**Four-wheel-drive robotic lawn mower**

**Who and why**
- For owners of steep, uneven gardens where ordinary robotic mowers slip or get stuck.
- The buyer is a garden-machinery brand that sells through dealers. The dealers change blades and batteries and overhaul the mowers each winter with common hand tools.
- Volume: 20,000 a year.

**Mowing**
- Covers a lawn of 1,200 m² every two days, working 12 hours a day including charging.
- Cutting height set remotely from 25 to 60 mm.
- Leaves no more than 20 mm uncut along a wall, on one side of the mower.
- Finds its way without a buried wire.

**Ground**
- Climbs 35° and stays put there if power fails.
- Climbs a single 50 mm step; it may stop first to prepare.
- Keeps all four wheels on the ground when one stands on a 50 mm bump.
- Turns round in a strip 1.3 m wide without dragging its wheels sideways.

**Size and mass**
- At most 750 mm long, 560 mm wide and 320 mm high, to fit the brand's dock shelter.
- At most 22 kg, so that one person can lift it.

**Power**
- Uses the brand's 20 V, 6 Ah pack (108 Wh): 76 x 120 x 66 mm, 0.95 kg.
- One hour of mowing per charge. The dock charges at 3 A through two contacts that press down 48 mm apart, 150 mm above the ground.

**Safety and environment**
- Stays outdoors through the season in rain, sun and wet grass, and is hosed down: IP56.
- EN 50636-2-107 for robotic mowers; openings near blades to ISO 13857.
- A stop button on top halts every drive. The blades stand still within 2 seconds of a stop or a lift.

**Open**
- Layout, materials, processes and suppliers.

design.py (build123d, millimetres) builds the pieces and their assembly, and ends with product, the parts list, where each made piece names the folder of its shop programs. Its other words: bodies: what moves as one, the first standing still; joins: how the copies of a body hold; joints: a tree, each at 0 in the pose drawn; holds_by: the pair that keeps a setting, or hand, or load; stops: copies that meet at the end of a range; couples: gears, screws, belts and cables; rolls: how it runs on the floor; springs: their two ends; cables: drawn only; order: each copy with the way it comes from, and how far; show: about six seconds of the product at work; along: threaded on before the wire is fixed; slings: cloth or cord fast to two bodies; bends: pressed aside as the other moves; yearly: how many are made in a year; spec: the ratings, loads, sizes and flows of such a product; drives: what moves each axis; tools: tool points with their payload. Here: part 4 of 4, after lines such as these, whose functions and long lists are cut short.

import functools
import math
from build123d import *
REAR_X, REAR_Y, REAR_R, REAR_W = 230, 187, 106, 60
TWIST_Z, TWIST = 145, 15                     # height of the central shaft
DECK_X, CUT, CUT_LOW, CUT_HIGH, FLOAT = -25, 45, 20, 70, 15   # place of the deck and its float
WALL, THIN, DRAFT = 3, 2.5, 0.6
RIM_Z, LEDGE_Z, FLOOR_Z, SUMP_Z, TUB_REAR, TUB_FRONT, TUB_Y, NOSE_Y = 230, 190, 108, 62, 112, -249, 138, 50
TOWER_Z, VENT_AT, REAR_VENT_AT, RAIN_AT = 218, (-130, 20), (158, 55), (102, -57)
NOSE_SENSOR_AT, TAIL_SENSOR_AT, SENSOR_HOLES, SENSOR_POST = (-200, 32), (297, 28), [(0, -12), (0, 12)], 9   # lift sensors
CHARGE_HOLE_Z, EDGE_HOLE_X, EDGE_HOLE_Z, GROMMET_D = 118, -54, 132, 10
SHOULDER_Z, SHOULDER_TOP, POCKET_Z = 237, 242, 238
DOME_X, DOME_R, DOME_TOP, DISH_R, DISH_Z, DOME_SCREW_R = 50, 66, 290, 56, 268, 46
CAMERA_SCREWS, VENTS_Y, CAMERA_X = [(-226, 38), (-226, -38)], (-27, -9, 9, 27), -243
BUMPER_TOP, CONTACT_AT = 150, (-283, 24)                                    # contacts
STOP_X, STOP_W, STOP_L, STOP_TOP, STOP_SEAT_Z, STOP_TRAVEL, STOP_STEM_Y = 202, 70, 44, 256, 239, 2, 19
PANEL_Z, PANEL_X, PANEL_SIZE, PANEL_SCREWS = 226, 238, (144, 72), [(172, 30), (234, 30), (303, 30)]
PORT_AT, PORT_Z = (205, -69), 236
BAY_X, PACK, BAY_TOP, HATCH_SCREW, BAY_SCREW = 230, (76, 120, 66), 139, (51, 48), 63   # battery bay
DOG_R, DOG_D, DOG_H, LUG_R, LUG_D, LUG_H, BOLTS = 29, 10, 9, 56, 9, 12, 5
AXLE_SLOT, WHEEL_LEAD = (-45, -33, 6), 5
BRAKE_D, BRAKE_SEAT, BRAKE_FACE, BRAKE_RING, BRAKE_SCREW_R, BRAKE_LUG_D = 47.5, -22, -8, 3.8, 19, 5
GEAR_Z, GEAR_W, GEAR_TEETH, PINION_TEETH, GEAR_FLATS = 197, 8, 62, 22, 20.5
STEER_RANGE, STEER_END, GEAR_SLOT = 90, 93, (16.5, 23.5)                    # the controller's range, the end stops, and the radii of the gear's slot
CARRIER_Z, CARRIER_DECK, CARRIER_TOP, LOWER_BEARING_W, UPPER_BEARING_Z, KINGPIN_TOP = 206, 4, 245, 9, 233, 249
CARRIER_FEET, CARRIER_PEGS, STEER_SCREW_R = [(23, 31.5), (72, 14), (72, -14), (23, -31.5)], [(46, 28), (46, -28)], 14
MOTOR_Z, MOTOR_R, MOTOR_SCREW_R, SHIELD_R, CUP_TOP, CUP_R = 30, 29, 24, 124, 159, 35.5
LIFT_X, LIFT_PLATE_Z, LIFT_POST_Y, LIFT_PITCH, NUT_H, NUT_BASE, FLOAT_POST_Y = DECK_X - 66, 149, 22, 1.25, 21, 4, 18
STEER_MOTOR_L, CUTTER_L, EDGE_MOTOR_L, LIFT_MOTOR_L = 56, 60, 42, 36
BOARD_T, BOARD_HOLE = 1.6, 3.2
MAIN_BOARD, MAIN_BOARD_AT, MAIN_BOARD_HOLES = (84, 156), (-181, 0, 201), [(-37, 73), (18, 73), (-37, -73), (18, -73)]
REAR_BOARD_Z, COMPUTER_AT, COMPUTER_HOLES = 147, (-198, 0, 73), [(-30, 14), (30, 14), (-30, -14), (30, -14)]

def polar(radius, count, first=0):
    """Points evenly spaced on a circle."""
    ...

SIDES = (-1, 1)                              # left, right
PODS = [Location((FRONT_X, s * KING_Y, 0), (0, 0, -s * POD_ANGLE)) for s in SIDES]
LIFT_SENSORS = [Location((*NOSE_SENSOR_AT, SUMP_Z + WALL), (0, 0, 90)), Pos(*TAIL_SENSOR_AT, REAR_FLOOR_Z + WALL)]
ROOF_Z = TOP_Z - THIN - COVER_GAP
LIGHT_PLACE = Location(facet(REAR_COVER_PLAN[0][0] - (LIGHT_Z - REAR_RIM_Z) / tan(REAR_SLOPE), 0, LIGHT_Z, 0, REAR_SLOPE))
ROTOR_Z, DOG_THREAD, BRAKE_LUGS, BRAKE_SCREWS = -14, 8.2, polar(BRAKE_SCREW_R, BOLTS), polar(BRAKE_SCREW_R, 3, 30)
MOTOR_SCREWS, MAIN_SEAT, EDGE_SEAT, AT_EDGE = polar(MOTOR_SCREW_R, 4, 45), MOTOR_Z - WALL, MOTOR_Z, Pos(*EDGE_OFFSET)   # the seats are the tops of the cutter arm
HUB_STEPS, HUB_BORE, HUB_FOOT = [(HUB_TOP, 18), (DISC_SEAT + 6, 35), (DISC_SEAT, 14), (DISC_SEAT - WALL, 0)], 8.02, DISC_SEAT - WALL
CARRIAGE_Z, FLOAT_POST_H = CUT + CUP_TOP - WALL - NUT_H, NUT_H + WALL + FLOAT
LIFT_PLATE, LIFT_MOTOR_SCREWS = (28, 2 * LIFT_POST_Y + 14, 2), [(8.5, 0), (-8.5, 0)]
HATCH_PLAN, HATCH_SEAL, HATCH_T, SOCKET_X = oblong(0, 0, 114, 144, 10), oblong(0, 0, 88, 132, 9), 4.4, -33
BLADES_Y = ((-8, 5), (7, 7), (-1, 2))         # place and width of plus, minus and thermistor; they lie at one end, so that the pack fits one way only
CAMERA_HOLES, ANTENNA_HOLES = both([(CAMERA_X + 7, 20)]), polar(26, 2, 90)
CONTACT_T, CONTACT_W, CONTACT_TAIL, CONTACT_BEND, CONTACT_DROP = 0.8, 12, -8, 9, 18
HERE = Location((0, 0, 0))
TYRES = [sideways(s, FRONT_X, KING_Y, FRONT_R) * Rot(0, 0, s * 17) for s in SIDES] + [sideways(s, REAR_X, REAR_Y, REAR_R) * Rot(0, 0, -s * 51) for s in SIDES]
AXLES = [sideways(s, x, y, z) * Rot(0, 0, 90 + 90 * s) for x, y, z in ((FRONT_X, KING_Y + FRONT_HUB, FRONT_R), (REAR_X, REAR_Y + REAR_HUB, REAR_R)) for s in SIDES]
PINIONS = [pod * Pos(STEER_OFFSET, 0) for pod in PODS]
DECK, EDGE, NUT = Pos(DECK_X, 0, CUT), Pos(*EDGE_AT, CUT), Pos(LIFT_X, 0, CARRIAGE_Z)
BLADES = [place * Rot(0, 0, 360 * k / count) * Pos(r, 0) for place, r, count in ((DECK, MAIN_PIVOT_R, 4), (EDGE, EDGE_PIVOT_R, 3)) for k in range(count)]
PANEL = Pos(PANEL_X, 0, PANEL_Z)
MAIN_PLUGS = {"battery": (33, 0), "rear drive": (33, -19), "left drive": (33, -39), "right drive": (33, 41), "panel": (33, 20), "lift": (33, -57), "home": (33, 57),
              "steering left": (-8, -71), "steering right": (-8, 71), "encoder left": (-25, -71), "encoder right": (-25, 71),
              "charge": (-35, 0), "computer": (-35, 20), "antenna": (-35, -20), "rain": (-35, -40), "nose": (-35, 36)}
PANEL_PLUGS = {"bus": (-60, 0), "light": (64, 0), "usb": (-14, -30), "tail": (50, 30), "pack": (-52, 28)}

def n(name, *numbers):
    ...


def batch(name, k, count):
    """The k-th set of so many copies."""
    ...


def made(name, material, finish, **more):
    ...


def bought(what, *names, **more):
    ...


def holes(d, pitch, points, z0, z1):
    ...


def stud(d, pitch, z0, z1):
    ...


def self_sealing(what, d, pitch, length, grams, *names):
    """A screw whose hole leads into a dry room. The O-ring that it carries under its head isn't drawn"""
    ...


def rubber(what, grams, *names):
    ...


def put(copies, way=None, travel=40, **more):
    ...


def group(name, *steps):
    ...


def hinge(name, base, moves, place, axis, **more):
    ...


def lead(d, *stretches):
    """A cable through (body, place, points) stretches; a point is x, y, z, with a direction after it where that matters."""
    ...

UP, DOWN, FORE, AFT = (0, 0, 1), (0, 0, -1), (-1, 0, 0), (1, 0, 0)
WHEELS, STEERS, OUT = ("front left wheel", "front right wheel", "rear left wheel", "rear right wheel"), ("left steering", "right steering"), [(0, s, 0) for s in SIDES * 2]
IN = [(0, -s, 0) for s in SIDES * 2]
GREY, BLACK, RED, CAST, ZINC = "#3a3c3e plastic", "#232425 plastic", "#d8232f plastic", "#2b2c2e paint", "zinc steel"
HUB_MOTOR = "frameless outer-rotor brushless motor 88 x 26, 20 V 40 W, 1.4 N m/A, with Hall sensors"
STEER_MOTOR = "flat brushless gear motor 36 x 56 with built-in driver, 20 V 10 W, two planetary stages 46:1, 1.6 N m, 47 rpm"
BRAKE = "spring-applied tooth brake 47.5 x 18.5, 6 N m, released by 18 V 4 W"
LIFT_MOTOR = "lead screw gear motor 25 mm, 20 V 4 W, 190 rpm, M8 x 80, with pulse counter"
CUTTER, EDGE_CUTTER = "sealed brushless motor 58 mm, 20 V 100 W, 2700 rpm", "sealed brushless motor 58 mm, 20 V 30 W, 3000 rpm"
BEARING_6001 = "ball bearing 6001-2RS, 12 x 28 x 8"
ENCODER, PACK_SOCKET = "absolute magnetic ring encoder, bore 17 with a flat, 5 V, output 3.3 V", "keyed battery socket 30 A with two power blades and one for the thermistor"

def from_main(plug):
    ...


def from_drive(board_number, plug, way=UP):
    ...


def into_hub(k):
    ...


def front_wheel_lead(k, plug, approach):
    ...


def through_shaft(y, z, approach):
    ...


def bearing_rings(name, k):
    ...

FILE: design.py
def hub_motor_steps(k):
    name, out, inward = WHEELS[k - 1], OUT[k - 1], IN[k - 1]
    return [put(f"Hub shell-{k}"), put(bearing_rings("Outboard", k), inward, 70), put(f"Brake ring-{k}", inward, 70), put(f"Hub rotor-{k}", inward, 60),
            group(f"{name} stator", put(f"Hub axle-{k}"), put(f"Slot liner-{k}", UP, 15), put(f"Hub stator-{k}", out, 70), put(f"Brake body-{k}", out), put(batch("Brake screw", k, 3), inward),
                  put(f"Hub wave washer-{k}", out), put(f"Lead seal-{k}", inward)), put(f"@{name} stator", inward, 80),
            group(f"{name} cover", put(f"Hub cover-{k}"), put(f"Hub seal-{k}", out), put(bearing_rings("Inboard", k), out), put(f"Hub O-ring-{k}", out)),
            put(f"@{name} cover", inward, 60), put(batch("Hub cover screw", k, BOLTS), inward)]


def front_leg(k):
    out, inward = OUT[k - 1], IN[k - 1]
    return group(STEERS[k - 1], *hub_motor_steps(k), group(f"front tyre {k}", put(f"Front rim-{k}"), put(f"Front tyre-{k}", out, 80)), put(f"@front tyre {k}", out, 90),
                 put(batch("Front wheel screw", k, BOLTS), out), put(f"Front hub cap-{k}", out), put(batch("Hub cap screw", k, BOLTS), out),
                 group(f"kingpin {k}", put(f"Kingpin-{k}"), put(f"Kingpin plug-{k}", DOWN), put(f"Kingpin bush-{k}", UP)),
                 group(f"arm {k}", put(f"Wheel arm-{k}"), put(f"@kingpin {k}", UP), put(batch("Kingpin screw", k, 4), UP)), put(f"@arm {k}", inward, 110), put(f"Axle nut-{k}", inward),
                 put(f"Arm cover-{k}", inward), put(batch("Arm screw", k, 3), inward))


def steering_steps(k):
    return [put(f"Kingpin seal-{k}", DOWN), front_leg(k), put(f"@{STEERS[k - 1]}", DOWN, 160), put(f"Steering gear-{k}", UP, 70),
            group(f"steering drive {k}", put(f"Steering carrier-{k}"), put(bearing_rings("Lower", k), DOWN), put(bearing_rings("Kingpin", k), UP), put(n("Steering motor", k) + n("Steering motor shaft", k), UP, 60),
                  put(batch("Steering motor screw", k, 3), DOWN), put(f"Steering pinion-{k}", DOWN)),
            put(f"@steering drive {k}", UP, 70), put(batch("Carrier screw", k, len(CARRIER_FEET)), UP), put(n("Encoder sensor", k) + n("Encoder magnet", k), UP), put(f"Kingpin circlip-{k}", UP)]


def rear_wheel_steps(k):
    j, out, inward = k - 2, OUT[k - 1], IN[k - 1]
    return [put(f"Horn O-ring-{j}", out),
            group(WHEELS[k - 1], *hub_motor_steps(k), group(f"rear tyre {j}", put(f"Rear rim-{j}"), put(f"Rear tyre-{j}", out, 80)), put(f"@rear tyre {j}", out, 90),
                  put(f"Rear hub cap-{j}", out), put(batch("Rear wheel screw", j, BOLTS), out), put(f"Wheel liner-{j}", inward, 60), put(batch("Liner screw", j, 4), inward),
                  put(f"Axle horn-{j}", inward), put(f"Axle nut-{k}", inward, 70)),
            put(f"@{WHEELS[k - 1]}", out), put(batch("Wall screw", j + 1, 4), inward, 20)]


def motor_with_hub(name, k, *seal):
    return group(name, put([f"{name}-1", f"{name} shaft-1"]), *seal, put(f"Hub key-{k}", AFT, 10), put(f"Disc hub-{k}", DOWN), put(f"Hub washer-{k}", DOWN), put(f"Hub end screw-{k}", DOWN))


def disc_steps(name, blades, screws):
    return [group(name, put(f"{name}-1"), put(n("Blade insert", *blades), DOWN)), put(f"@{name}", DOWN, 60), put(n("Cutter screw", *screws), DOWN),
            put(n("Blade", *blades), DOWN), put(n("Blade screw", *blades), DOWN)]


def wheel_copies(k):
    own = (n("Front rim", k) + n("Front tyre", k) + n("Front hub cap", k) + batch("Front wheel screw", k, BOLTS) + batch("Hub cap screw", k, BOLTS) if k < 3 else
           [f"{name}-{k - 2}" for name in ("Rear rim", "Rear tyre", "Rear hub cap", "Wheel liner")] + batch("Rear wheel screw", k - 2, BOLTS) + batch("Liner screw", k - 2, 4))
    return own + [f"{name}-{k}" for name in ("Hub shell", "Hub rotor", "Hub cover", "Hub O-ring", "Outboard bearing outer", "Inboard bearing outer", "Hub seal", "Brake ring")] + batch("Hub cover screw", k, BOLTS)


def axle_copies(k):
    return [f"{name}-{k}" for name in ("Hub axle", "Hub stator", "Lead seal", "Slot liner", "Axle nut", "Outboard bearing inner", "Inboard bearing inner", "Hub wave washer", "Brake body")] + batch("Brake screw", k, 3)


def hub_copies(k):
    return [f"{name}-{k}" for name in ("Disc hub", "Hub key", "Hub washer", "Hub end screw")] + batch("Cutter screw", k, 3)


def pairs(kind, count, *names):
    """The same join between copies of the same number."""
    return [[f"{a}-{k}", f"{b}-{k}", kind] for a, b in zip(names[::2], names[1::2]) for k in range(1, count + 1)]


FRONT_LIMITERS, REAR_LIMITERS = ([copy for name in ("Upper limiter", "Lower limiter") for copy in n(name, *numbers)] for numbers in ((1, 2), range(3, 9)))
product = {
    "name": "Four-wheel-drive robotic lawn mower",
    "yearly": 20000,
    "pieces": {
        **made("Chassis tub", "PP-GF30", BLACK), **made("Upper body", "PC-ABS", GREY), **made("White cover", "ASA", "#eef0ec plastic"), **made("Antenna dome", "ASA", GREY),
        **made("Camera head", "ASA", GREY), **made("Pod cap", "ASA", GREY), **made("Left guard", "PP", GREY), **made("Edge housing", "PP", GREY), **made("Round cap", "TPE", GREY),
        **made("Bumper", "PP", GREY), **made("Rear tub", "PP-GF30", BLACK), **made("Rear cover", "PC-ABS", GREY), **made("Left fender", "PP", GREY), **made("Right fender", "PP", GREY),
        **made("Stop button", "ASA", RED), **made("Stop bridge", "PP-GF30", BLACK), **made("Display face", "PC", "#2f3133 clear"), **made("Keypad", "silicone", "#d0d2d4 plastic"), **made("Light lens", "PC", "#3fa9f5 plastic"),
        **made("Port cap", "TPE", GREY), **made("Battery bay", "PC-ABS", BLACK), **made("Battery hatch", "PP-GF30", BLACK),
        **made("Tub gasket", "foam", BLACK), **made("Rear gasket", "foam", BLACK), **made("Hatch gasket", "foam", BLACK), **made("Stop boot", "rubber EPDM", "black rubber"),
        **made("Pod gasket", "foam", BLACK), **made("Battery pad", "foam", BLACK),
        **made("Front tyre", "TPE", RED), **made("Rear tyre", "TPE", RED), **made("Front rim", "PP-GF30", BLACK), **made("Rear rim", "PP-GF30", BLACK),
        **made("Front hub cap", "ASA", BLACK), **made("Rear hub cap", "ASA", BLACK), **made("Wheel liner", "PP", BLACK),
        **made("Hub shell", "aluminium A380", "aluminium", threads=holes(4, 0.7, polar(DOG_R, BOLTS), DOG_H, DOG_H - DOG_THREAD)), **made("Hub cover", "aluminium A380", "aluminium"),
        **made("Hub axle", "steel C45", ZINC), **made("Axle horn", "aluminium A380", CAST), **made("Wheel arm", "aluminium A380", CAST), **made("Arm cover", "PP", BLACK),
        **made("Kingpin", "steel C45", ZINC), **made("Steering carrier", "aluminium A380", "aluminium"), **made("Steering gear", "sintered steel", "steel"),
        **made("Steering pinion", "sintered steel", "steel"), **made("Twist carrier", "aluminium A380", "aluminium"), **made("Twist shaft", "steel C45", ZINC),
        **made("Stop lever", "mild steel S235", ZINC), **made("Motor cup", "PA6-GF30", BLACK), **made("Deck shield", "PP-GF30", BLACK), **made("Main disc", "PA6-GF30", BLACK),
        **made("Edge disc", "PA6-GF30", BLACK), **made("Disc hub", "aluminium 6061-T6", "aluminium"), **made("Blade", "stainless steel 420", "stainless steel"),
        **made("Cutter arm", "aluminium A380", CAST), **made("Edge guard", "PA6-GF30", BLACK),
        **made("Lift nut", "acetal (POM)", "white plastic"), **made("Lift plate", "galvanised steel DX51D", ZINC),
        **made("Relief spring", "stainless steel 304", "stainless steel"), **made("Stop spring", "stainless steel 304", "stainless steel"), **made("Charging contact", "brass C260", "nickel"),
        **made("Main board", "FR4", "green"), **made("Drive board", "FR4", "green"), **made("Panel board", "FR4", "green"),
        **bought("TAPPING 4.2x16", "Lid screw", "Guard screw", "Carrier screw", "Lift plate screw", "Hatch screw", "Fender screw", "Bridge screw"), **bought("TAPPING 4.2x13", "Nose screw", "Ear screw"),
        **bought("TAPPING 3.5x13", "Dome screw", "Pod screw", "Arm screw", "Float screw", "Edge guard screw"),
        **bought("TAPPING 2.9x9.5", "Board screw", "Contact screw", "Brush screw", "Socket screw", "Lift sensor screw"), **bought("TAPPING 2.9x9.5", "Hub cap screw", "Liner screw", finish="blackened steel"),
        **self_sealing("thread-forming screw 4.2 x 16", 4.2, -1.9, 16, 2.5, "Tower screw", "Bay screw", "Rear cover screw"),
        **self_sealing("thread-forming screw 3.5 x 13", 3.5, -1.6, 13, 1.4, "Cover screw", "Head screw"), **self_sealing("pan head screw M3 x 8", 3, 0.5, 8, 0.8, "Sensor screw"),
        **self_sealing("flanged socket screw M5 x 14 with locking patch", 5, 0.8, 14, 3.3, "Wall screw"), **self_sealing("flanged socket screw M5 x 12 with locking patch", 5, 0.8, 12, 3, "Flange screw"),
        # The screws in metal and the axle nuts that follow are set with medium thread locker, which isn't listed as a join
        **bought("ISO7045 M3x6", "Lift motor screw"), **bought("ISO7045 M3x8", "Brake screw"), **bought("ISO10642 M3x8", "Steering motor screw"), **bought("ISO10642 M5x12", "Kingpin screw"),
        **bought("ISO7045 M4x10", "Hub cover screw", "Front wheel screw", "Cutter screw"), **bought("ISO7045 M4x12", "Rear wheel screw", "Edge motor screw", finish="blackened steel"),
        **bought("ISO7045 M4x16", "Cutting motor screw", finish="blackened steel"), **bought("pan head screw M4 x 8 with locking patch", "Hub end screw", material="stainless steel 304", finish="stainless steel", grams=1.6, threads=stud(4, 0.7, 0, -8)),
        **bought("ISO4035 M14x1.5", "Axle nut"),   # driven by a slotted deep socket, which passes the motor's lead
        **bought("parallel key DIN 6885 A 2 x 2 x 8", "Hub key", material="steel C45", finish="steel", grams=0.2),
        **bought("washer DIN 9021 4.3 x 12 x 1", "Hub washer", material="stainless steel 304", finish="stainless steel", grams=0.8),
        **bought("bearing preload wave washer 12.1 x 16 x 0.3, 1.4 high when free", "Hub wave washer", material="spring steel", finish="steel", grams=0.2, flexible=True),
        **bought("knurled compression limiter for M5, 7.5 x 5.6", "Upper limiter", material="brass C360", finish="brass", grams=1),
        **bought("knurled compression limiter for M5, 7.5 x 6", "Lower limiter", material="brass C360", finish="nickel", grams=1.1),
        **bought("INSERT M4x6", "Blade insert"), **bought(BEARING_6001, "Outboard bearing inner", material="bearing steel 100Cr6", finish="steel", grams=7),
        **bought(BEARING_6001, "Outboard bearing outer", material="bearing steel 100Cr6", finish="steel", grams=15),
        **bought("ball bearing 6804-2RS, 20 x 32 x 7", "Inboard bearing inner", "Inboard bearing outer", material="bearing steel 100Cr6", finish="steel", grams=9),
        **bought("ball bearing 6904-2RS, 20 x 37 x 9", "Lower bearing inner", "Lower bearing outer", material="bearing steel 100Cr6", finish="steel", grams=18),
        **bought("ball bearing 6003-2RS, 17 x 35 x 10", "Kingpin bearing inner", "Kingpin bearing outer", material="bearing steel 100Cr6", finish="steel", grams=19),
        **bought("linear ball bushing LM8UU, 8 x 15 x 24", "Ball bushing", material="bearing steel 100Cr6", finish="steel", grams=15),
        **bought("flanged self-lubricating plain bush 35 x 39 x 16, flange 47 x 2", "Twist bush", material="PA6-GF30", finish="#55585a plastic", grams=7),
        **bought("ORING 120x2", "Dome O-ring"), **bought("ORING 96x2", "Hub O-ring"), **bought("ORING 54x2", "Motor O-ring"),
        **bought("ORING 56x2", "Carrier O-ring"), **bought("ORING 48x2", "Horn O-ring"), **bought("ORING 32x2", "Flange O-ring"),
        **bought("radial shaft seal 20 x 28 x 4", "Hub seal", material="rubber NBR", finish="black rubber", grams=4),
        **bought("radial shaft seal 25 x 35 x 5", "Kingpin seal", material="rubber NBR", finish="black rubber", grams=5),
        **bought("radial shaft seal 42 x 52 x 4", "Twist seal", material="rubber NBR", finish="black rubber", grams=7),
        **bought("circlip DIN 471 17 x 1", "Kingpin circlip", material="spring steel", finish="blackened steel", grams=1, flexible=True),
        **bought("hardened and ground guide shaft 8 h6 x 168, chamfered", "Guide rod", material="stainless steel 420", finish="stainless steel", grams=65),
        **bought("washer DIN 9021 3.7 x 11 x 0.8", "Float washer", material="stainless steel 304", finish="stainless steel", grams=0.5),
        **bought("turned hexagon nut M30 x 1.5 with locking patch, 41 across flats, 7 high", "Lock nut", material="steel C45", finish="steel", grams=41, threads=holes(30, 1.5, [(0, 0)], 0, 7)),
        **bought("blade shoulder screw M4 x 6, shoulder 6 x 1.3, hexagon socket, with locking patch", "Blade screw", material="stainless steel 304", finish="stainless steel", grams=2, threads=stud(4, 0.7, 0, -6)),
        **rubber("push-in cable seal for a 7 mm hole", 0.3, "Lead seal"), **rubber("push-in cable seal for a 10 mm hole", 0.5, "Kingpin plug"), **rubber("edge grommet for a slot 12 x 6", 0.2, "Slot liner"),
        **rubber("open cable bush for a 10 mm hole", 0.3, "Kingpin bush"), **rubber("open cable bush for a 20 mm hole", 0.7, "Shaft bush"),
        **bought("push-in rubber bumper 10 x 4", "Stop pad", material="rubber NR", finish="black rubber", grams=0.6),
        **bought("push-in rubber bumper 4 x 3", "Stop tip", material="rubber NR", finish="black rubber", grams=0.1),
        **rubber("sealing grommet for a 10 mm hole and one 4 mm cable", 0.6, "Grommet"), **rubber("sealing grommet for a 10 mm hole and two 2 mm wires", 0.7, "Charge grommet"),
        **rubber("push-in membrane vent for a 6 mm hole, IP67", 0.5, "Vent"), **rubber("rubber bellows 71 / 88, 65 free to 135 long, with a spring clamp on each cuff", 60, "Bellows"),
        **bought("nylon strip brush 40 mm", "Wheel brush", material="PA6", finish=BLACK, grams=5),
        **bought("cover glass 82 x 17 x 1.5", "Camera glass", material="glass", finish="clear", grams=5),
        **bought(HUB_MOTOR, "Hub stator", material="electrical steel M400-50A", finish="copper", grams=700), **bought(HUB_MOTOR, "Hub rotor", material="mild steel S235", finish="steel", grams=340),
        **bought(BRAKE, "Brake body", material="mild steel S235", finish="steel", grams=110, threads=holes(3, 0.5, BRAKE_SCREWS, BRAKE_SEAT, BRAKE_SEAT + 5.5)),
        **bought(BRAKE, "Brake ring", material="steel C45", finish="steel", grams=28),
        **bought(STEER_MOTOR, "Steering motor", material="mild steel S235", finish="steel", grams=230, threads=holes(3, 0.5, polar(STEER_SCREW_R, 3), 0, 6)),
        **bought(STEER_MOTOR, "Steering motor shaft", material="steel C45", finish="steel", grams=13),
        **bought(ENCODER, "Encoder sensor", "Encoder magnet", material="PA6-GF30", finish=BLACK, grams=5),
        **bought(LIFT_MOTOR, "Lift motor", material="mild steel S235", finish="steel", grams=75, threads=holes(3, 0.5, LIFT_MOTOR_SCREWS, 0, 5.5)),
        **bought(LIFT_MOTOR, "Lift screw", material="stainless steel 304", finish="stainless steel", grams=30, threads=stud(8, LIFT_PITCH, 4, 83)),
        **bought(CUTTER, "Cutting motor", material="mild steel S235", finish="steel", grams=500, threads=holes(4, 0.7, MOTOR_SCREWS, 0, 9)),
        **bought(CUTTER, "Cutting motor shaft", material="steel C45", finish="steel", grams=40, threads=holes(4, 0.7, [(0, 0)], HUB_FOOT + 0.5, HUB_FOOT + 9.5)),
        **bought(EDGE_CUTTER, "Edge motor", material="mild steel S235", finish="steel", grams=290, threads=holes(4, 0.7, MOTOR_SCREWS, 0, 9)),
        **bought(EDGE_CUTTER, "Edge motor shaft", material="steel C45", finish="steel", grams=29, threads=holes(4, 0.7, [(0, 0)], HUB_FOOT + 0.5, HUB_FOOT + 9.5)),
        **bought("reflective home sensor 5 V, output 3.3 V", "Home sensor", material="PC", finish=BLACK, grams=2),
        **bought("60 GHz radar distance module with lens, 5 V 0.2 W, output 3.3 V", "Lift sensor", material="FR4", finish="green", grams=5),
        **bought("rain sensor with two stainless pins, 5 V", "Rain sensor", material="stainless steel 304", finish="stainless steel", grams=3),
        **bought("sealed stereo camera module 5 V 2 W", "Stereo camera", material="PC", finish=BLACK, grams=45, threads=holes(3, 0.5, CAMERA_HOLES, POCKET_Z, POCKET_Z + 7)),
        **bought("RTK satellite antenna with receiver and ground plane, 5 V 0.5 W", "Antenna", material="FR4", finish="#c9c2b0 plastic", grams=70, threads=holes(3, 0.5, ANTENNA_HOLES, 0, 7)),
        **bought("vision computer module 10 TOPS with Wi-Fi, 4G and heat sink, 5 V 6 W", "Vision computer", material="aluminium 6063-T6", finish="aluminium", grams=80),
        **bought("lithium-ion battery pack 20 V (18 V nominal) 6 Ah 108 Wh, 30 A, with protection board, fuse and thermistor", "Battery", material="PC-ABS V0", finish=BLACK, grams=950),
        **bought(PACK_SOCKET, "Battery socket", material="PA6-GF30 V0", finish=BLACK, grams=7),
        **bought(PACK_SOCKET, "Plus blade", material="brass C260", finish="nickel", grams=0.6), **bought(PACK_SOCKET, "Minus blade", material="brass C260", finish="nickel", grams=0.9),
        **bought(PACK_SOCKET, "Thermistor blade", material="brass C260", finish="nickel", grams=0.3),
        **bought("blue LED bar 5 V 0.3 W", "Light bar", material="PC", finish="#3fa9f5 plastic", grams=2),
        **bought("sealed USB-A service socket 5 V", "USB socket", material="PBT-GF30", finish=BLACK, grams=5),
    },
    "bodies": {
        "main": ["Chassis tub-1"],
        **{name: wheel_copies(k) for k, name in enumerate(WHEELS, 1)},
        **{name: axle_copies(k) + [f"{part}-{k}" for part in ("Wheel arm", "Arm cover", "Kingpin", "Kingpin plug", "Kingpin bush", "Steering gear", "Kingpin circlip", "Encoder magnet",
                                                             "Lower bearing inner", "Kingpin bearing inner")] + batch("Arm screw", k, 3) + batch("Kingpin screw", k, 4) for k, name in enumerate(STEERS, 1)},
        **{f"{name} pinion": n("Steering pinion", k) + n("Steering motor shaft", k) for k, name in enumerate(STEERS, 1)},
        "lift screw": ["Lift screw-1"],
        "carriage": ["Lift nut-1", "Relief spring-1", "Float washer-1", "Float screw-1"],
        "deck": [f"{name}-1" for name in ("Motor cup", "Motor O-ring", "Cutter arm", "Deck shield", "Cutting motor", "Edge motor", "Edge guard")]
        + [copy for name in ("Ball bushing", "Cutting motor screw", "Edge motor screw", "Edge guard screw") for copy in batch(name, 1, 4)],
        "main disc": ["Cutting motor shaft-1", *hub_copies(1), "Main disc-1", *n("Blade insert", 1, 2, 3, 4), *n("Blade screw", 1, 2, 3, 4)],
        "edge disc": ["Edge motor shaft-1", *hub_copies(2), "Edge disc-1", *n("Blade insert", 5, 6, 7), *n("Blade screw", 5, 6, 7)],
        **{f"blade {k}": n("Blade", k) for k in range(1, 8)},
        "rear": [f"{name}-1" for name in ("Rear tub", "Twist shaft", "Stop bridge", "Stop lever", "Lock nut", "Flange O-ring", "Battery bay", "Battery socket", "Plus blade", "Minus blade", "Thermistor blade", "Battery pad", "Battery",
                                          "Battery hatch", "Hatch gasket", "Rear gasket", "Rear cover", "Left fender", "Right fender", "Stop boot", "Stop spring", "Panel board", "Keypad", "Display face",
                                          "Light lens", "Light bar", "USB socket", "Port cap")]
        + [f"{name}-{k}" for name, count in (("Bridge screw", 2), ("Flange screw", 4), ("Axle horn", 2), ("Horn O-ring", 2), ("Hatch screw", 4), ("Bay screw", 2), ("Rear cover screw", 6),
                                             ("Fender screw", 4), ("Socket screw", 2), ("Shaft bush", 2), ("Wheel brush", 2), ("Brush screw", 4)) for k in range(1, count + 1)]
        + axle_copies(3) + axle_copies(4) + n("Wall screw", *range(5, 13)) + n("Board screw", *range(17, 27)) + REAR_LIMITERS + ["Drive board-3", "Vent-2", "Lift sensor-2", *n("Lift sensor screw", 3, 4)],
        "stop button": ["Stop button-1", *n("Stop tip", 1, 2)],
    },
    # Outer rings are pressed in and inner rings slide on. Seals have an oversize rubber shell; they, the bushes and the ball bushings are drawn at their nominal size
    "joins": [
        *pairs("press", 4, "Outboard bearing outer", "Hub shell", "Inboard bearing outer", "Hub cover", "Hub seal", "Hub cover", "Hub stator", "Hub axle",
               "Lead seal", "Hub axle", "Slot liner", "Hub axle"),
        *pairs("glue", 4, "Hub rotor", "Hub shell", "Brake ring", "Hub shell"), *pairs("glue", 2, "Steering pinion", "Steering motor shaft", "Steering gear", "Kingpin", "Encoder sensor", "Steering carrier"),
        *pairs("overmould", 2, "Front tyre", "Front rim", "Rear tyre", "Rear rim"),
        *pairs("press", 2, "Lower bearing outer", "Steering carrier", "Kingpin bearing outer", "Steering carrier", "Kingpin plug", "Kingpin", "Kingpin bush", "Kingpin"), *([copy, "Twist shaft-1", "press"] for copy in n("Shaft bush", 1, 2)),
        *([copy, "Twist carrier-1", "press"] for copy in n("Twist bush", 1, 2)), *([copy, "Motor cup-1", "press"] for copy in batch("Ball bushing", 1, 4)),
        *([copy, "Rear tub-1", "press"] for copy in REAR_LIMITERS),
        *([copy, "Chassis tub-1", "press"] for copy in n("Kingpin seal", 1, 2) + n("Stop pad", 1, 2) + FRONT_LIMITERS + ["Charge grommet-1", "Grommet-1", "Bellows-1"]),
        *([f"Blade insert-{k}", "Main disc-1" if k < 5 else "Edge disc-1", "press"] for k in range(1, 8)),
        *([copy, "Stop button-1", "press"] for copy in n("Stop tip", 1, 2)),
        ["Twist seal-1", "Twist carrier-1", "press"], ["Grommet-2", "Upper body-1", "press"], ["Rain sensor-1", "Upper body-1", "glue"], ["Round cap-1", "Edge housing-1", "press"],
        ["Vent-1", "Chassis tub-1", "press"], ["Vent-2", "Rear tub-1", "press"], ["Stop boot-1", "Rear cover-1", "glue"], ["Port cap-1", "Rear cover-1", "press"], ["Battery pad-1", "Battery bay-1", "glue"],
        ["Camera glass-1", "Camera head-1", "glue"], ["Display face-1", "Rear cover-1", "glue"], ["Light lens-1", "Rear cover-1", "glue"], ["Light bar-1", "Light lens-1", "glue"],
        ["USB socket-1", "Rear cover-1", "glue"],
    ],
    "joints": [
        hinge("twist", "main", "rear", Pos(TUB_REAR, 0, TWIST_Z), AFT, range=[-TWIST, TWIST], holds_by="load", lifted=True),
        *(hinge(name, "main", name, pod * Pos(0, 0, CARRIER_Z), UP, range=[-STEER_RANGE, STEER_RANGE]) for name, pod in zip(STEERS, PODS)),
        *(hinge(f"{name} pinion", "main", f"{name} pinion", place * Pos(0, 0, CARRIER_Z), UP) for name, place in zip(STEERS, PINIONS)),
        *(hinge(name, base, name, tyre, (0, -1, 0)) for name, base, tyre in zip(WHEELS, (*STEERS, "rear", "rear"), TYRES)),
        {"name": "lift", "type": "slide", "on": "main", "moves": "carriage", "at": list(NUT.position), "axis": UP, "range": [CUT_LOW - CUT, CUT_HIGH - CUT]},
        hinge("lift screw", "main", "lift screw", Pos(LIFT_X, 0, LIFT_PLATE_Z), UP),
        {"name": "float", "type": "slide", "on": "carriage", "moves": "deck", "at": [DECK_X, 0, CUT + CUP_TOP], "axis": UP, "range": [0, FLOAT], "holds_by": "load"},
        hinge("main disc", "deck", "main disc", DECK * Pos(0, 0, MOTOR_Z), UP), hinge("edge disc", "deck", "edge disc", EDGE * Pos(0, 0, MOTOR_Z), UP),
        *(hinge(f"blade {k}", "main disc" if k < 5 else "edge disc", f"blade {k}", place, UP, slack=True) for k, place in enumerate(BLADES, 1)),
        {"name": "stop button", "type": "slide", "on": "rear", "moves": "stop button", "at": [STOP_X, 0, STOP_SEAT_Z], "axis": DOWN, "range": [0, STOP_TRAVEL]},
    ],
    "stops": [
        {"joint": "twist", "at": TWIST, "between": ["Stop lever-1", "Stop pad-2"]}, {"joint": "twist", "at": -TWIST, "between": ["Stop lever-1", "Stop pad-1"]},
        *({"joint": name, "at": s * STEER_END, "between": [f"Steering gear-{k}", "Chassis tub-1"]} for k, name in enumerate(STEERS, 1) for s in SIDES),
        {"joint": "float", "at": 0, "between": ["Motor cup-1", "Lift nut-1"]}, {"joint": "float", "at": FLOAT, "between": ["Motor cup-1", "Float washer-1"]},
        {"joint": "stop button", "at": 0, "between": ["Stop button-1", "Rear cover-1"]}, {"joint": "stop button", "at": STOP_TRAVEL, "between": ["Stop button-1", "Stop bridge-1"]},
    ],
    "couples": [
        *({"follows": f"{name} pinion", "drive": name, "ratio": -GEAR_TEETH / PINION_TEETH, "between": [f"Steering pinion-{k}", f"Steering gear-{k}"]} for k, name in enumerate(STEERS, 1)),
        {"follows": "lift screw", "drive": "lift", "ratio": -360 / LIFT_PITCH, "between": ["Lift screw-1", "Lift nut-1"]},
    ],
    "springs": [
        {"copy": "Relief spring-1", "from": ["carriage", [LIFT_X, FLOAT_POST_Y, CARRIAGE_Z + NUT_BASE]], "to": ["deck", [LIFT_X, FLOAT_POST_Y, CARRIAGE_Z + NUT_H]]},
        {"copy": "Stop spring-1", "from": ["rear", [STOP_X, 0, PANEL_Z + BOARD_T]], "to": ["stop button", [STOP_X, 0, STOP_TOP - THIN]]},
    ],
    "bends": [[copy, "Panel board-1"] for copy in n("Stop tip", 1, 2)] + [[f"Rear tyre-{k}", f"Wheel brush-{k}"] for k in (1, 2)],
    "slings": [["Bellows-1", "main", "deck"], ["Stop boot-1", "rear", "stop button"]],   # rubber boots, clamped or bonded to both bodies
    "drives": [
        *({"joint": name, "by": [f"Hub stator-{k}", f"Hub rotor-{k}"], "rated": 3.5 if k < 3 else 5, "peak": 7 if k < 3 else 10, "speed": 385 if k < 3 else 275, "brake": True} for k, name in enumerate(WHEELS, 1)),
        *({"joint": name, "by": [f"Steering motor-{k}", f"Steering motor shaft-{k}"], "rated": 4, "peak": 8, "speed": 100} for k, name in enumerate(STEERS, 1)),
        {"joint": "lift", "by": ["Lift motor-1", "Lift screw-1"], "rated": 100, "peak": 200, "speed": 4},
        {"joint": "main disc", "by": ["Cutting motor-1", "Cutting motor shaft-1"], "rated": 0.35, "peak": 0.7, "speed": 16200},
        {"joint": "edge disc", "by": ["Edge motor-1", "Edge motor shaft-1"], "rated": 0.095, "peak": 0.2, "speed": 18000},
    ],
    "tools": [{"on": "Main disc-1", "at": [DECK_X, 0, CUT], "payload_kg": 0}],
    "rolls": {"along": FORE, "wheels": [[name, tyre] for name, tyre in zip(WHEELS, n("Front tyre", 1, 2) + n("Rear tyre", 1, 2))]},
    # Rails: the pack gives 18 V (20 V full), 6 A mean and 30 A at most, by two 4 mm2 silicone wires through the central shaft to the 30 A fuse on the main board. Each drive board reports
    # its currents on the bus, and the controller holds their sum to 25 A: the cutters give way first. The dock charges the pack at 3 A through the contacts, a MOSFET switch and a shunt;
    # the controller closes that switch only while the pack's thermistor, which the panel board reads, is between 5 and 45 C.
    # Logic rail: a MOSFET latch that the power key or the dock sets and the controller holds; off, the mower draws 35 uA, and a PIN must be keyed in before it runs. It feeds the 5 V, 3 A
    # converter for logic and sensors, and through a 1 A fuse the stop loop and the drive boards' logic. Latch and dock each feed this rail through a diode, so that the controller runs
    # on the dock while the charge switch is open, and can charge a pack whose protection has opened.
    # Motor rail: relay K1, which closes after the capacitors have charged through 47 ohm; the controller reads the rail to find a welded contact. Fuses: front wheels 10 A, cutters 15 A,
    # rear wheels 15 A, steering and lift 5 A. Coil and precharge run through the two normally closed stop switches, so the stop button cuts every drive, and only the keys restart it.
    # On a stop, or when either lift sensor loses the lawn, the drive boards short the windings, which halts the discs within a second. The four wheel brakes hang on the motor rail and
    # Drive board 1: front hub motors with Hall sensors and brakes, 5 A peak each, through kingpins, arms and axles. Drive board 2: cutting motor 11 A and edge motor 3.5 A peak.
    # Drive board 3: rear hub motors with Hall sensors and brakes, 7 A peak each, through the horns. Each takes motor rail, logic supply and bus by one lead (2 x 1 mm2 a pole) from the
    # main board. Their three plugs differ; the bridges limit their own current, and the shunts' readings and the inertial sensor tell a collision or a jammed blade.
    # Main board: supply, speed and direction for both steering motors (1.5 A peak); a bridge for the lift motor with its counter (1 A); inputs for both encoders and the home, rain and
    # both lift sensors; 5 V and data for antenna and vision computer, which feeds the camera. Panel board: 5 V, bus, stop loop, power key and the tail's lift sensor through the shaft;
    # light bar and USB socket.
    # Leads are threaded through seals and shafts before their contacts are latched in the plug housings. Those housings and the ties of the harness aren't drawn
    "cables": [
        *(lead(3.6, ("main", Pos(*MAIN_BOARD_AT), [(MAIN_PLUGS["battery"][0], s * 3.6, BOARD_T, *UP)]),
               *through_shaft(y, z, [(-131, s * 3.6 - 3, 220 + 2 * s, 1, -0.3, 0), (-92, -48, 207 + 2 * s), (-40, -80, 177 + 2 * s), (12, -70, 156 + 2 * s)]),
               ("rear", HERE, [(165, s * 4 - 2, 147), (BAY_X + SOCKET_X - 5, s * 7.5, BAY_TOP + 3.5, *AFT)])) for s, y, z in ((-1, -5.4, 2.8), (1, -1.2, 5.6))),
        lead(7, from_main("rear drive"), *through_shaft(-2.8, -3.9, [(-126, -24, 225, 1, -0.3, 0), (-92, -60, 198), (-42, -88, 165), (10, -72, 146)]),
             ("rear", HERE, [(163, -12, 150), (188, -2, 171, *AFT)]), from_drive(2, "supply", DOWN)),
        lead(5, from_main("panel"), *through_shaft(5, 0.2, [(-132, 23, 219, 1, 0.4, 0), (-105, 54, 205), (-40, 86, 175), (10, 72, 152)]),
             ("rear", HERE, [(158, 8, 165, 0.2, 0, 1), (176, 0, 205)]), ("rear", PANEL, [(*PANEL_PLUGS["bus"], 0, *UP)])),
        *(lead(7, from_main(plug), ("main", HERE, [(-127, s * 46, 225, 1, s * 0.5, 0), (-88, s * 84, 195), (-36, s * 110, 155, 1, s * 0.3, -0.7)]), from_drive(k, "supply", DOWN))
          for k, (plug, s) in enumerate((("left drive", -1), ("right drive", 1)))),
        front_wheel_lead(0, "b", [(-72, -110, 170), (-125, -92, 222), (-175, -82, 226)]),
        front_wheel_lead(1, "a", [(16, -110, 180), (-50, -92, 228), (-118, -45, 245), (-128, 30, 245), (-170, 78, 228)]),
        *(lead(WHEEL_LEAD, from_drive(2, plug), ("rear", HERE, [(218, s * 55, 166, 0.5, s, 0), (228, s * 70, 150, *DOWN), (REAR_X, s * 70, REAR_R + 16, *DOWN), (REAR_X, s * 86, REAR_R, 0, s, 0)]), into_hub(k))
          for k, plug, s in ((2, "a", -1), (3, "b", 1))),
        *(lead(1.5, (STEERS[k] if k < 2 else "rear", AXLES[k], [(0, 24, -33, 0, -1, 0), (0, BRAKE_SCREW_R, -28, *UP), (0, BRAKE_SCREW_R, BRAKE_SEAT, *UP)])) for k in range(4)),
        lead(6, from_drive(1, "b"), ("main", HERE, [(26, 112, 190), (12, 62, 252)]), ("deck", DECK, [(6, 16, 195), (0, 0, 150, *DOWN), (0, 0, MOTOR_Z + CUTTER_L, *DOWN)])),
        lead(4, from_drive(1, "a"), ("main", HERE, [(EDGE_HOLE_X, 130, EDGE_HOLE_Z, 0, 1, 0), (EDGE_HOLE_X, 142, EDGE_HOLE_Z, 0, 1, 0), (-60, 205, 124)]),
             ("deck", EDGE, [(-45, 55, 62, *AFT), (-12, 41, 52, 0.3, -1, 0), (-8, 27.8, 52, 0.3, -1, 0)])),
        *(lead(3.5, from_main(f"steering {side}"), ("main", PODS[k], [(58, -s * 48, 223), (48, -s * 17, 226, -0.2, s, 0)])) for k, (side, s) in enumerate((("left", -1), ("right", 1)))),
        *(lead(2.5, from_main(f"encoder {side}"), ("main", PODS[k], [(12, -s * 55, 227), (15, -s * 30, 228), (18, -s * 17, 238, 0, s * 0.3, 1), (15, -s * 13.2, KINGPIN_TOP - 2.5, -0.6, s * 0.5, 0.6)])) for k, (side, s) in enumerate((("left", -1), ("right", 1)))),
        lead(3, from_main("lift"), ("main", HERE, [(-136, -56, 214, *AFT), (-122, -42, 180), (-120, -12, 135), (LIFT_X - 12.5, 0, 125, *AFT)])),
        lead(2.5, from_main("home"), ("main", HERE, [(-137, 54, 214, 1, -0.5, 0), (-124, 15, 185), (-115, -11, 160), (LIFT_X - 5, -13, 157, *AFT)])),
        *(lead(2, from_main("charge"), ("main", HERE, [(-224, s, 212, *FORE), (-232, s, 200, *DOWN), (-232, s, CHARGE_HOLE_Z + 10, *DOWN), (-242, s * 1.6, CHARGE_HOLE_Z, *FORE), (-258, s * 1.6, CHARGE_HOLE_Z, *FORE),
                                                      (CONTACT_AT[0] + CONTACT_BEND + 1.2, s * CONTACT_AT[1], BUMPER_TOP - CONTACT_DROP, *UP)])) for s in SIDES),
        lead(3.5, from_main("computer"), ("main", HERE, [(-227, 20, 214, *FORE), (-238, 20, 200, *DOWN), (-236, 12, 120), (-226, 0, COMPUTER_AT[2] + BOARD_T, *DOWN)])),
        lead(4, ("main", HERE, [(-170, 0, COMPUTER_AT[2] + BOARD_T, *UP), (-160, 4, 130), (-130, 8, 190, *UP), (-150, 8, 226, *FORE), (-192, 1, 222, *FORE), (-205, 0, 233, *UP), (-205, 0, 240, *UP), (-217, 0, 251, *FORE), (CAMERA_X + 12, 0, 251, *FORE)])),
        lead(3, from_main("nose"), ("main", HERE, [(-224, 36, 213, *FORE), (-232, 36, 200, *DOWN), (-222, 34, 150)]), ("main", LIFT_SENSORS[0], [(0, 0, SENSOR_POST + 7, *DOWN)])),
        lead(3, ("rear", PANEL, [(*PANEL_PLUGS["tail"], 0, *DOWN)]), ("rear", HERE, [(302, 36, 160)]), ("rear", LIFT_SENSORS[1], [(0, 0, SENSOR_POST + 7, *DOWN)])),
        lead(2, ("rear", PANEL, [(*PANEL_PLUGS["pack"], 0, *DOWN)]), ("rear", HERE, [(178, 24, 180), (176, 8, 152), (BAY_X + SOCKET_X - 5, BLADES_Y[2][0], BAY_TOP + 3.5, *AFT)])),
        lead(3, from_main("antenna"), ("main", HERE, [(-200, -22, 224), (-165, -24, 230), (-120, -24, 252), (-20, -22, 258), (16, -6, 252), (DOME_X - 20, 0, DISH_Z, *UP)])),
        lead(2, from_main("rain"), ("main", HERE, [(-200, -42, 226), (-120, -70, 250), (0, -82, 262), (85, -62, 258), (*RAIN_AT, ROOF_Z - WALL - 6, *UP)])),
        lead(2, ("rear", PANEL, [(*PANEL_PLUGS["light"], 0, *DOWN)]), ("rear", HERE, [(318, 0, 208)]), ("rear", LIGHT_PLACE, [(0, 0, -4, *UP)])),
        lead(3, ("rear", PANEL, [(*PANEL_PLUGS["usb"], 0, *DOWN)]), ("rear", HERE, [(220, -52, 200), (*PORT_AT, PORT_Z - WALL - 14, *UP)])),
    ],
    "order": [
        put("Chassis tub-1"), put(FRONT_LIMITERS, AFT, 15), put("Vent-1", UP, 140), put("Charge grommet-1", AFT, 15), put("Grommet-1", IN[1], 15),
        put("Lift sensor-1", UP, 170), put(n("Lift sensor screw", 1, 2), UP), put("Carrier O-ring-1", AFT),
        group("twist carrier", put("Twist carrier-1"), put("Twist bush-1", FORE), put("Twist bush-2", AFT), put("Twist seal-1", AFT)),
        put("@twist carrier", AFT, 90), put(batch("Wall screw", 1, 4), FORE, 25), put(n("Stop pad", 1, 2), UP, 130),
        *steering_steps(1), *steering_steps(2),

        group("rear body", put("Rear tub-1"), *(put(n("Upper limiter", *numbers) + n("Lower limiter", *numbers), way, 15) for numbers, way in (((3, 4), FORE), ((5, 6), OUT[0]), ((7, 8), OUT[1]))),
              put(["Vent-2", "Lift sensor-2"], UP, 130), put(n("Lift sensor screw", 3, 4), UP), put("Flange O-ring-1", FORE), put("Twist shaft-1", FORE), put(batch("Flange screw", 1, 4), AFT, 20),
              put("Shaft bush-1", FORE), put("Shaft bush-2", AFT, 20),
              *rear_wheel_steps(3), *rear_wheel_steps(4),
              group("battery bay", put("Battery bay-1"), put(["Battery socket-1", "Plus blade-1", "Minus blade-1", "Thermistor blade-1"], UP), put(n("Socket screw", 1, 2), UP),
                    put("Battery pad-1", DOWN, 80), put("Drive board-3", UP), put(batch("Board screw", 5, 4), UP)),
              put("@battery bay", UP, 130), put(n("Bay screw", 1, 2), DOWN), put("Rear gasket-1", UP),
              group("rear cover", put("Rear cover-1"), put("Display face-1", UP), group("light", put("Light lens-1"), put("Light bar-1", FORE)), put("@light", AFT),
                    put("USB socket-1", DOWN, 60), put("Port cap-1", UP), put(["Stop button-1", "Keypad-1"], DOWN, 80), put(n("Stop tip", 1, 2) + ["Stop boot-1"], DOWN, 80),
                    put("Panel board-1", DOWN, 60), put(n("Board screw", *range(21, 27)), DOWN), put("Stop spring-1", DOWN, 80), put("Stop bridge-1", DOWN, 60), put(n("Bridge screw", 1, 2), DOWN)),
              put("@rear cover", UP),
              *(step for k, side in ((1, "Left"), (2, "Right")) for step in (
                  group(f"fender {k}", put(f"{side} fender-1"), put(f"Wheel brush-{k}", DOWN, 60), put(batch("Brush screw", 3 - k, 2), DOWN)),
                  put(f"@fender {k}", path=[[0, 0, -0.5], [0, SIDES[k - 1], -0.5], [-150, SIDES[k - 1], -0.5]]))),
              put(batch("Fender screw", 1, 4) + batch("Rear cover screw", 1, 6), DOWN)),
        put("@rear body", AFT, 120), put("Stop lever-1", FORE, 25), put("Lock nut-1", FORE, 25),
        put("Vision computer-1", UP, 170), put(batch("Board screw", 2, 4), UP), put(["Main board-1", *n("Drive board", 1, 2)], UP, 130), put(n("Board screw", 1, 2, 3, 4, *range(9, 17)), UP),
        group("lift", put("Lift plate-1"), put(["Lift motor-1", "Lift screw-1"], DOWN, 100), put(n("Lift motor screw", 1, 2), UP)),
        put("@lift", UP, 130), put("Home sensor-1", UP, 90), put(n("Lift plate screw", 1, 2), UP), put("Lift nut-1", UP, 70), put("Relief spring-1", UP, 60), put(n("Guide rod", 1, 2), UP, 130),
        put("Bellows-1", UP, 130), group("cup", put("Motor cup-1"), put(n("Ball bushing", 1, 2), DOWN), put(n("Ball bushing", 3, 4), UP)), put("@cup", UP, 210), put("Float washer-1", UP), put("Float screw-1", UP),
        motor_with_hub("Cutting motor", 1, put("Motor O-ring-1", DOWN)), put("@Cutting motor", UP, 190),
        group("shield", put("Deck shield-1"), put("Cutter arm-1", UP), motor_with_hub("Edge motor", 2), put("@Edge motor", UP), put(batch("Edge motor screw", 1, 4), DOWN)),
        put("@shield", DOWN, 80), put(batch("Cutting motor screw", 1, 4), DOWN), *disc_steps("Main disc", (1, 2, 3, 4), (1, 2, 3)),   # both cutters are plugged in while the tub is open
        put("Tub gasket-1", UP),
        group("upper body", put("Upper body-1"), put(["Grommet-2", "Antenna-1", "Stereo camera-1", *n("Pod gasket", 1, 2)], UP), put("Rain sensor-1", DOWN, 110), put(n("Sensor screw", 1, 2, 3, 4), DOWN),
              group("camera head", put("Camera head-1"), put("Camera glass-1", FORE)), put("@camera head", UP), put(n("Pod cap", 1, 2), UP, 60),
              group("dome", put("Antenna dome-1"), put("Dome O-ring-1", DOWN)), put("@dome", UP), put("White cover-1", UP, 70),
              put(n("Head screw", 1, 2) + batch("Pod screw", 1, 6) + batch("Dome screw", 1, 3) + batch("Cover screw", 1, 6), DOWN)),
        put("@upper body", UP, 110), put(batch("Lid screw", 1, 8) + n("Tower screw", 1, 2), DOWN),
        *disc_steps("Edge disc", (5, 6, 7), (4, 5, 6)), put("Edge guard-1", DOWN), put(batch("Edge guard screw", 1, 4), DOWN),
        put("Left guard-1", OUT[0], 110), put("Edge housing-1", OUT[1], 180), put(n("Ear screw", 1, 2), OUT[1]), put("Round cap-1", path=[[0, 0, 15], [0, 90, 15]]),
        group("bumper", put("Bumper-1"), put(n("Charging contact", 1, 2), UP), put(n("Contact screw", 1, 2), UP)), put("@bumper", FORE, 60), put(batch("Guard screw", 1, 6), DOWN),
        put(n("Nose screw", 1, 2), FORE, 80),
        put("Battery-1", DOWN, 90), group("hatch", put("Battery hatch-1"), put("Hatch gasket-1", UP)), put("@hatch", DOWN), put(batch("Hatch screw", 1, 4), DOWN),
    ],
    "show": [
        {"move": {"lift": -20, "main disc": 720, "edge disc": 800}, "seconds": 1},
        {"move": {"roll": 450, "main disc": 2520, "edge disc": 2800}, "seconds": 1.8, "steady": True},
        {"move": {"left steering": 55, "right steering": 38, "main disc": 3240, "edge disc": 3600}, "seconds": 0.8},
        {"move": {"left steering": -38, "right steering": -55, "twist": 6, "float": 12, "main disc": 4320, "edge disc": 4800}, "seconds": 1.2},
        {"move": {"left steering": 0, "right steering": 0, "twist": 0, "float": 0, "lift": 25, "main disc": 5040, "edge disc": 5600}, "seconds": 0.9},
        {"move": {"roll": 700, "main disc": 6120, "edge disc": 6800}, "seconds": 1, "steady": True},
        {"move": {"stop button": STOP_TRAVEL}, "seconds": 0.3},
    ],
    "spec": {"size": [675, 500, 290], "grams": 18800, "volts": 20, "watts": 108, "ip": 56, "run_hours": 1},
}
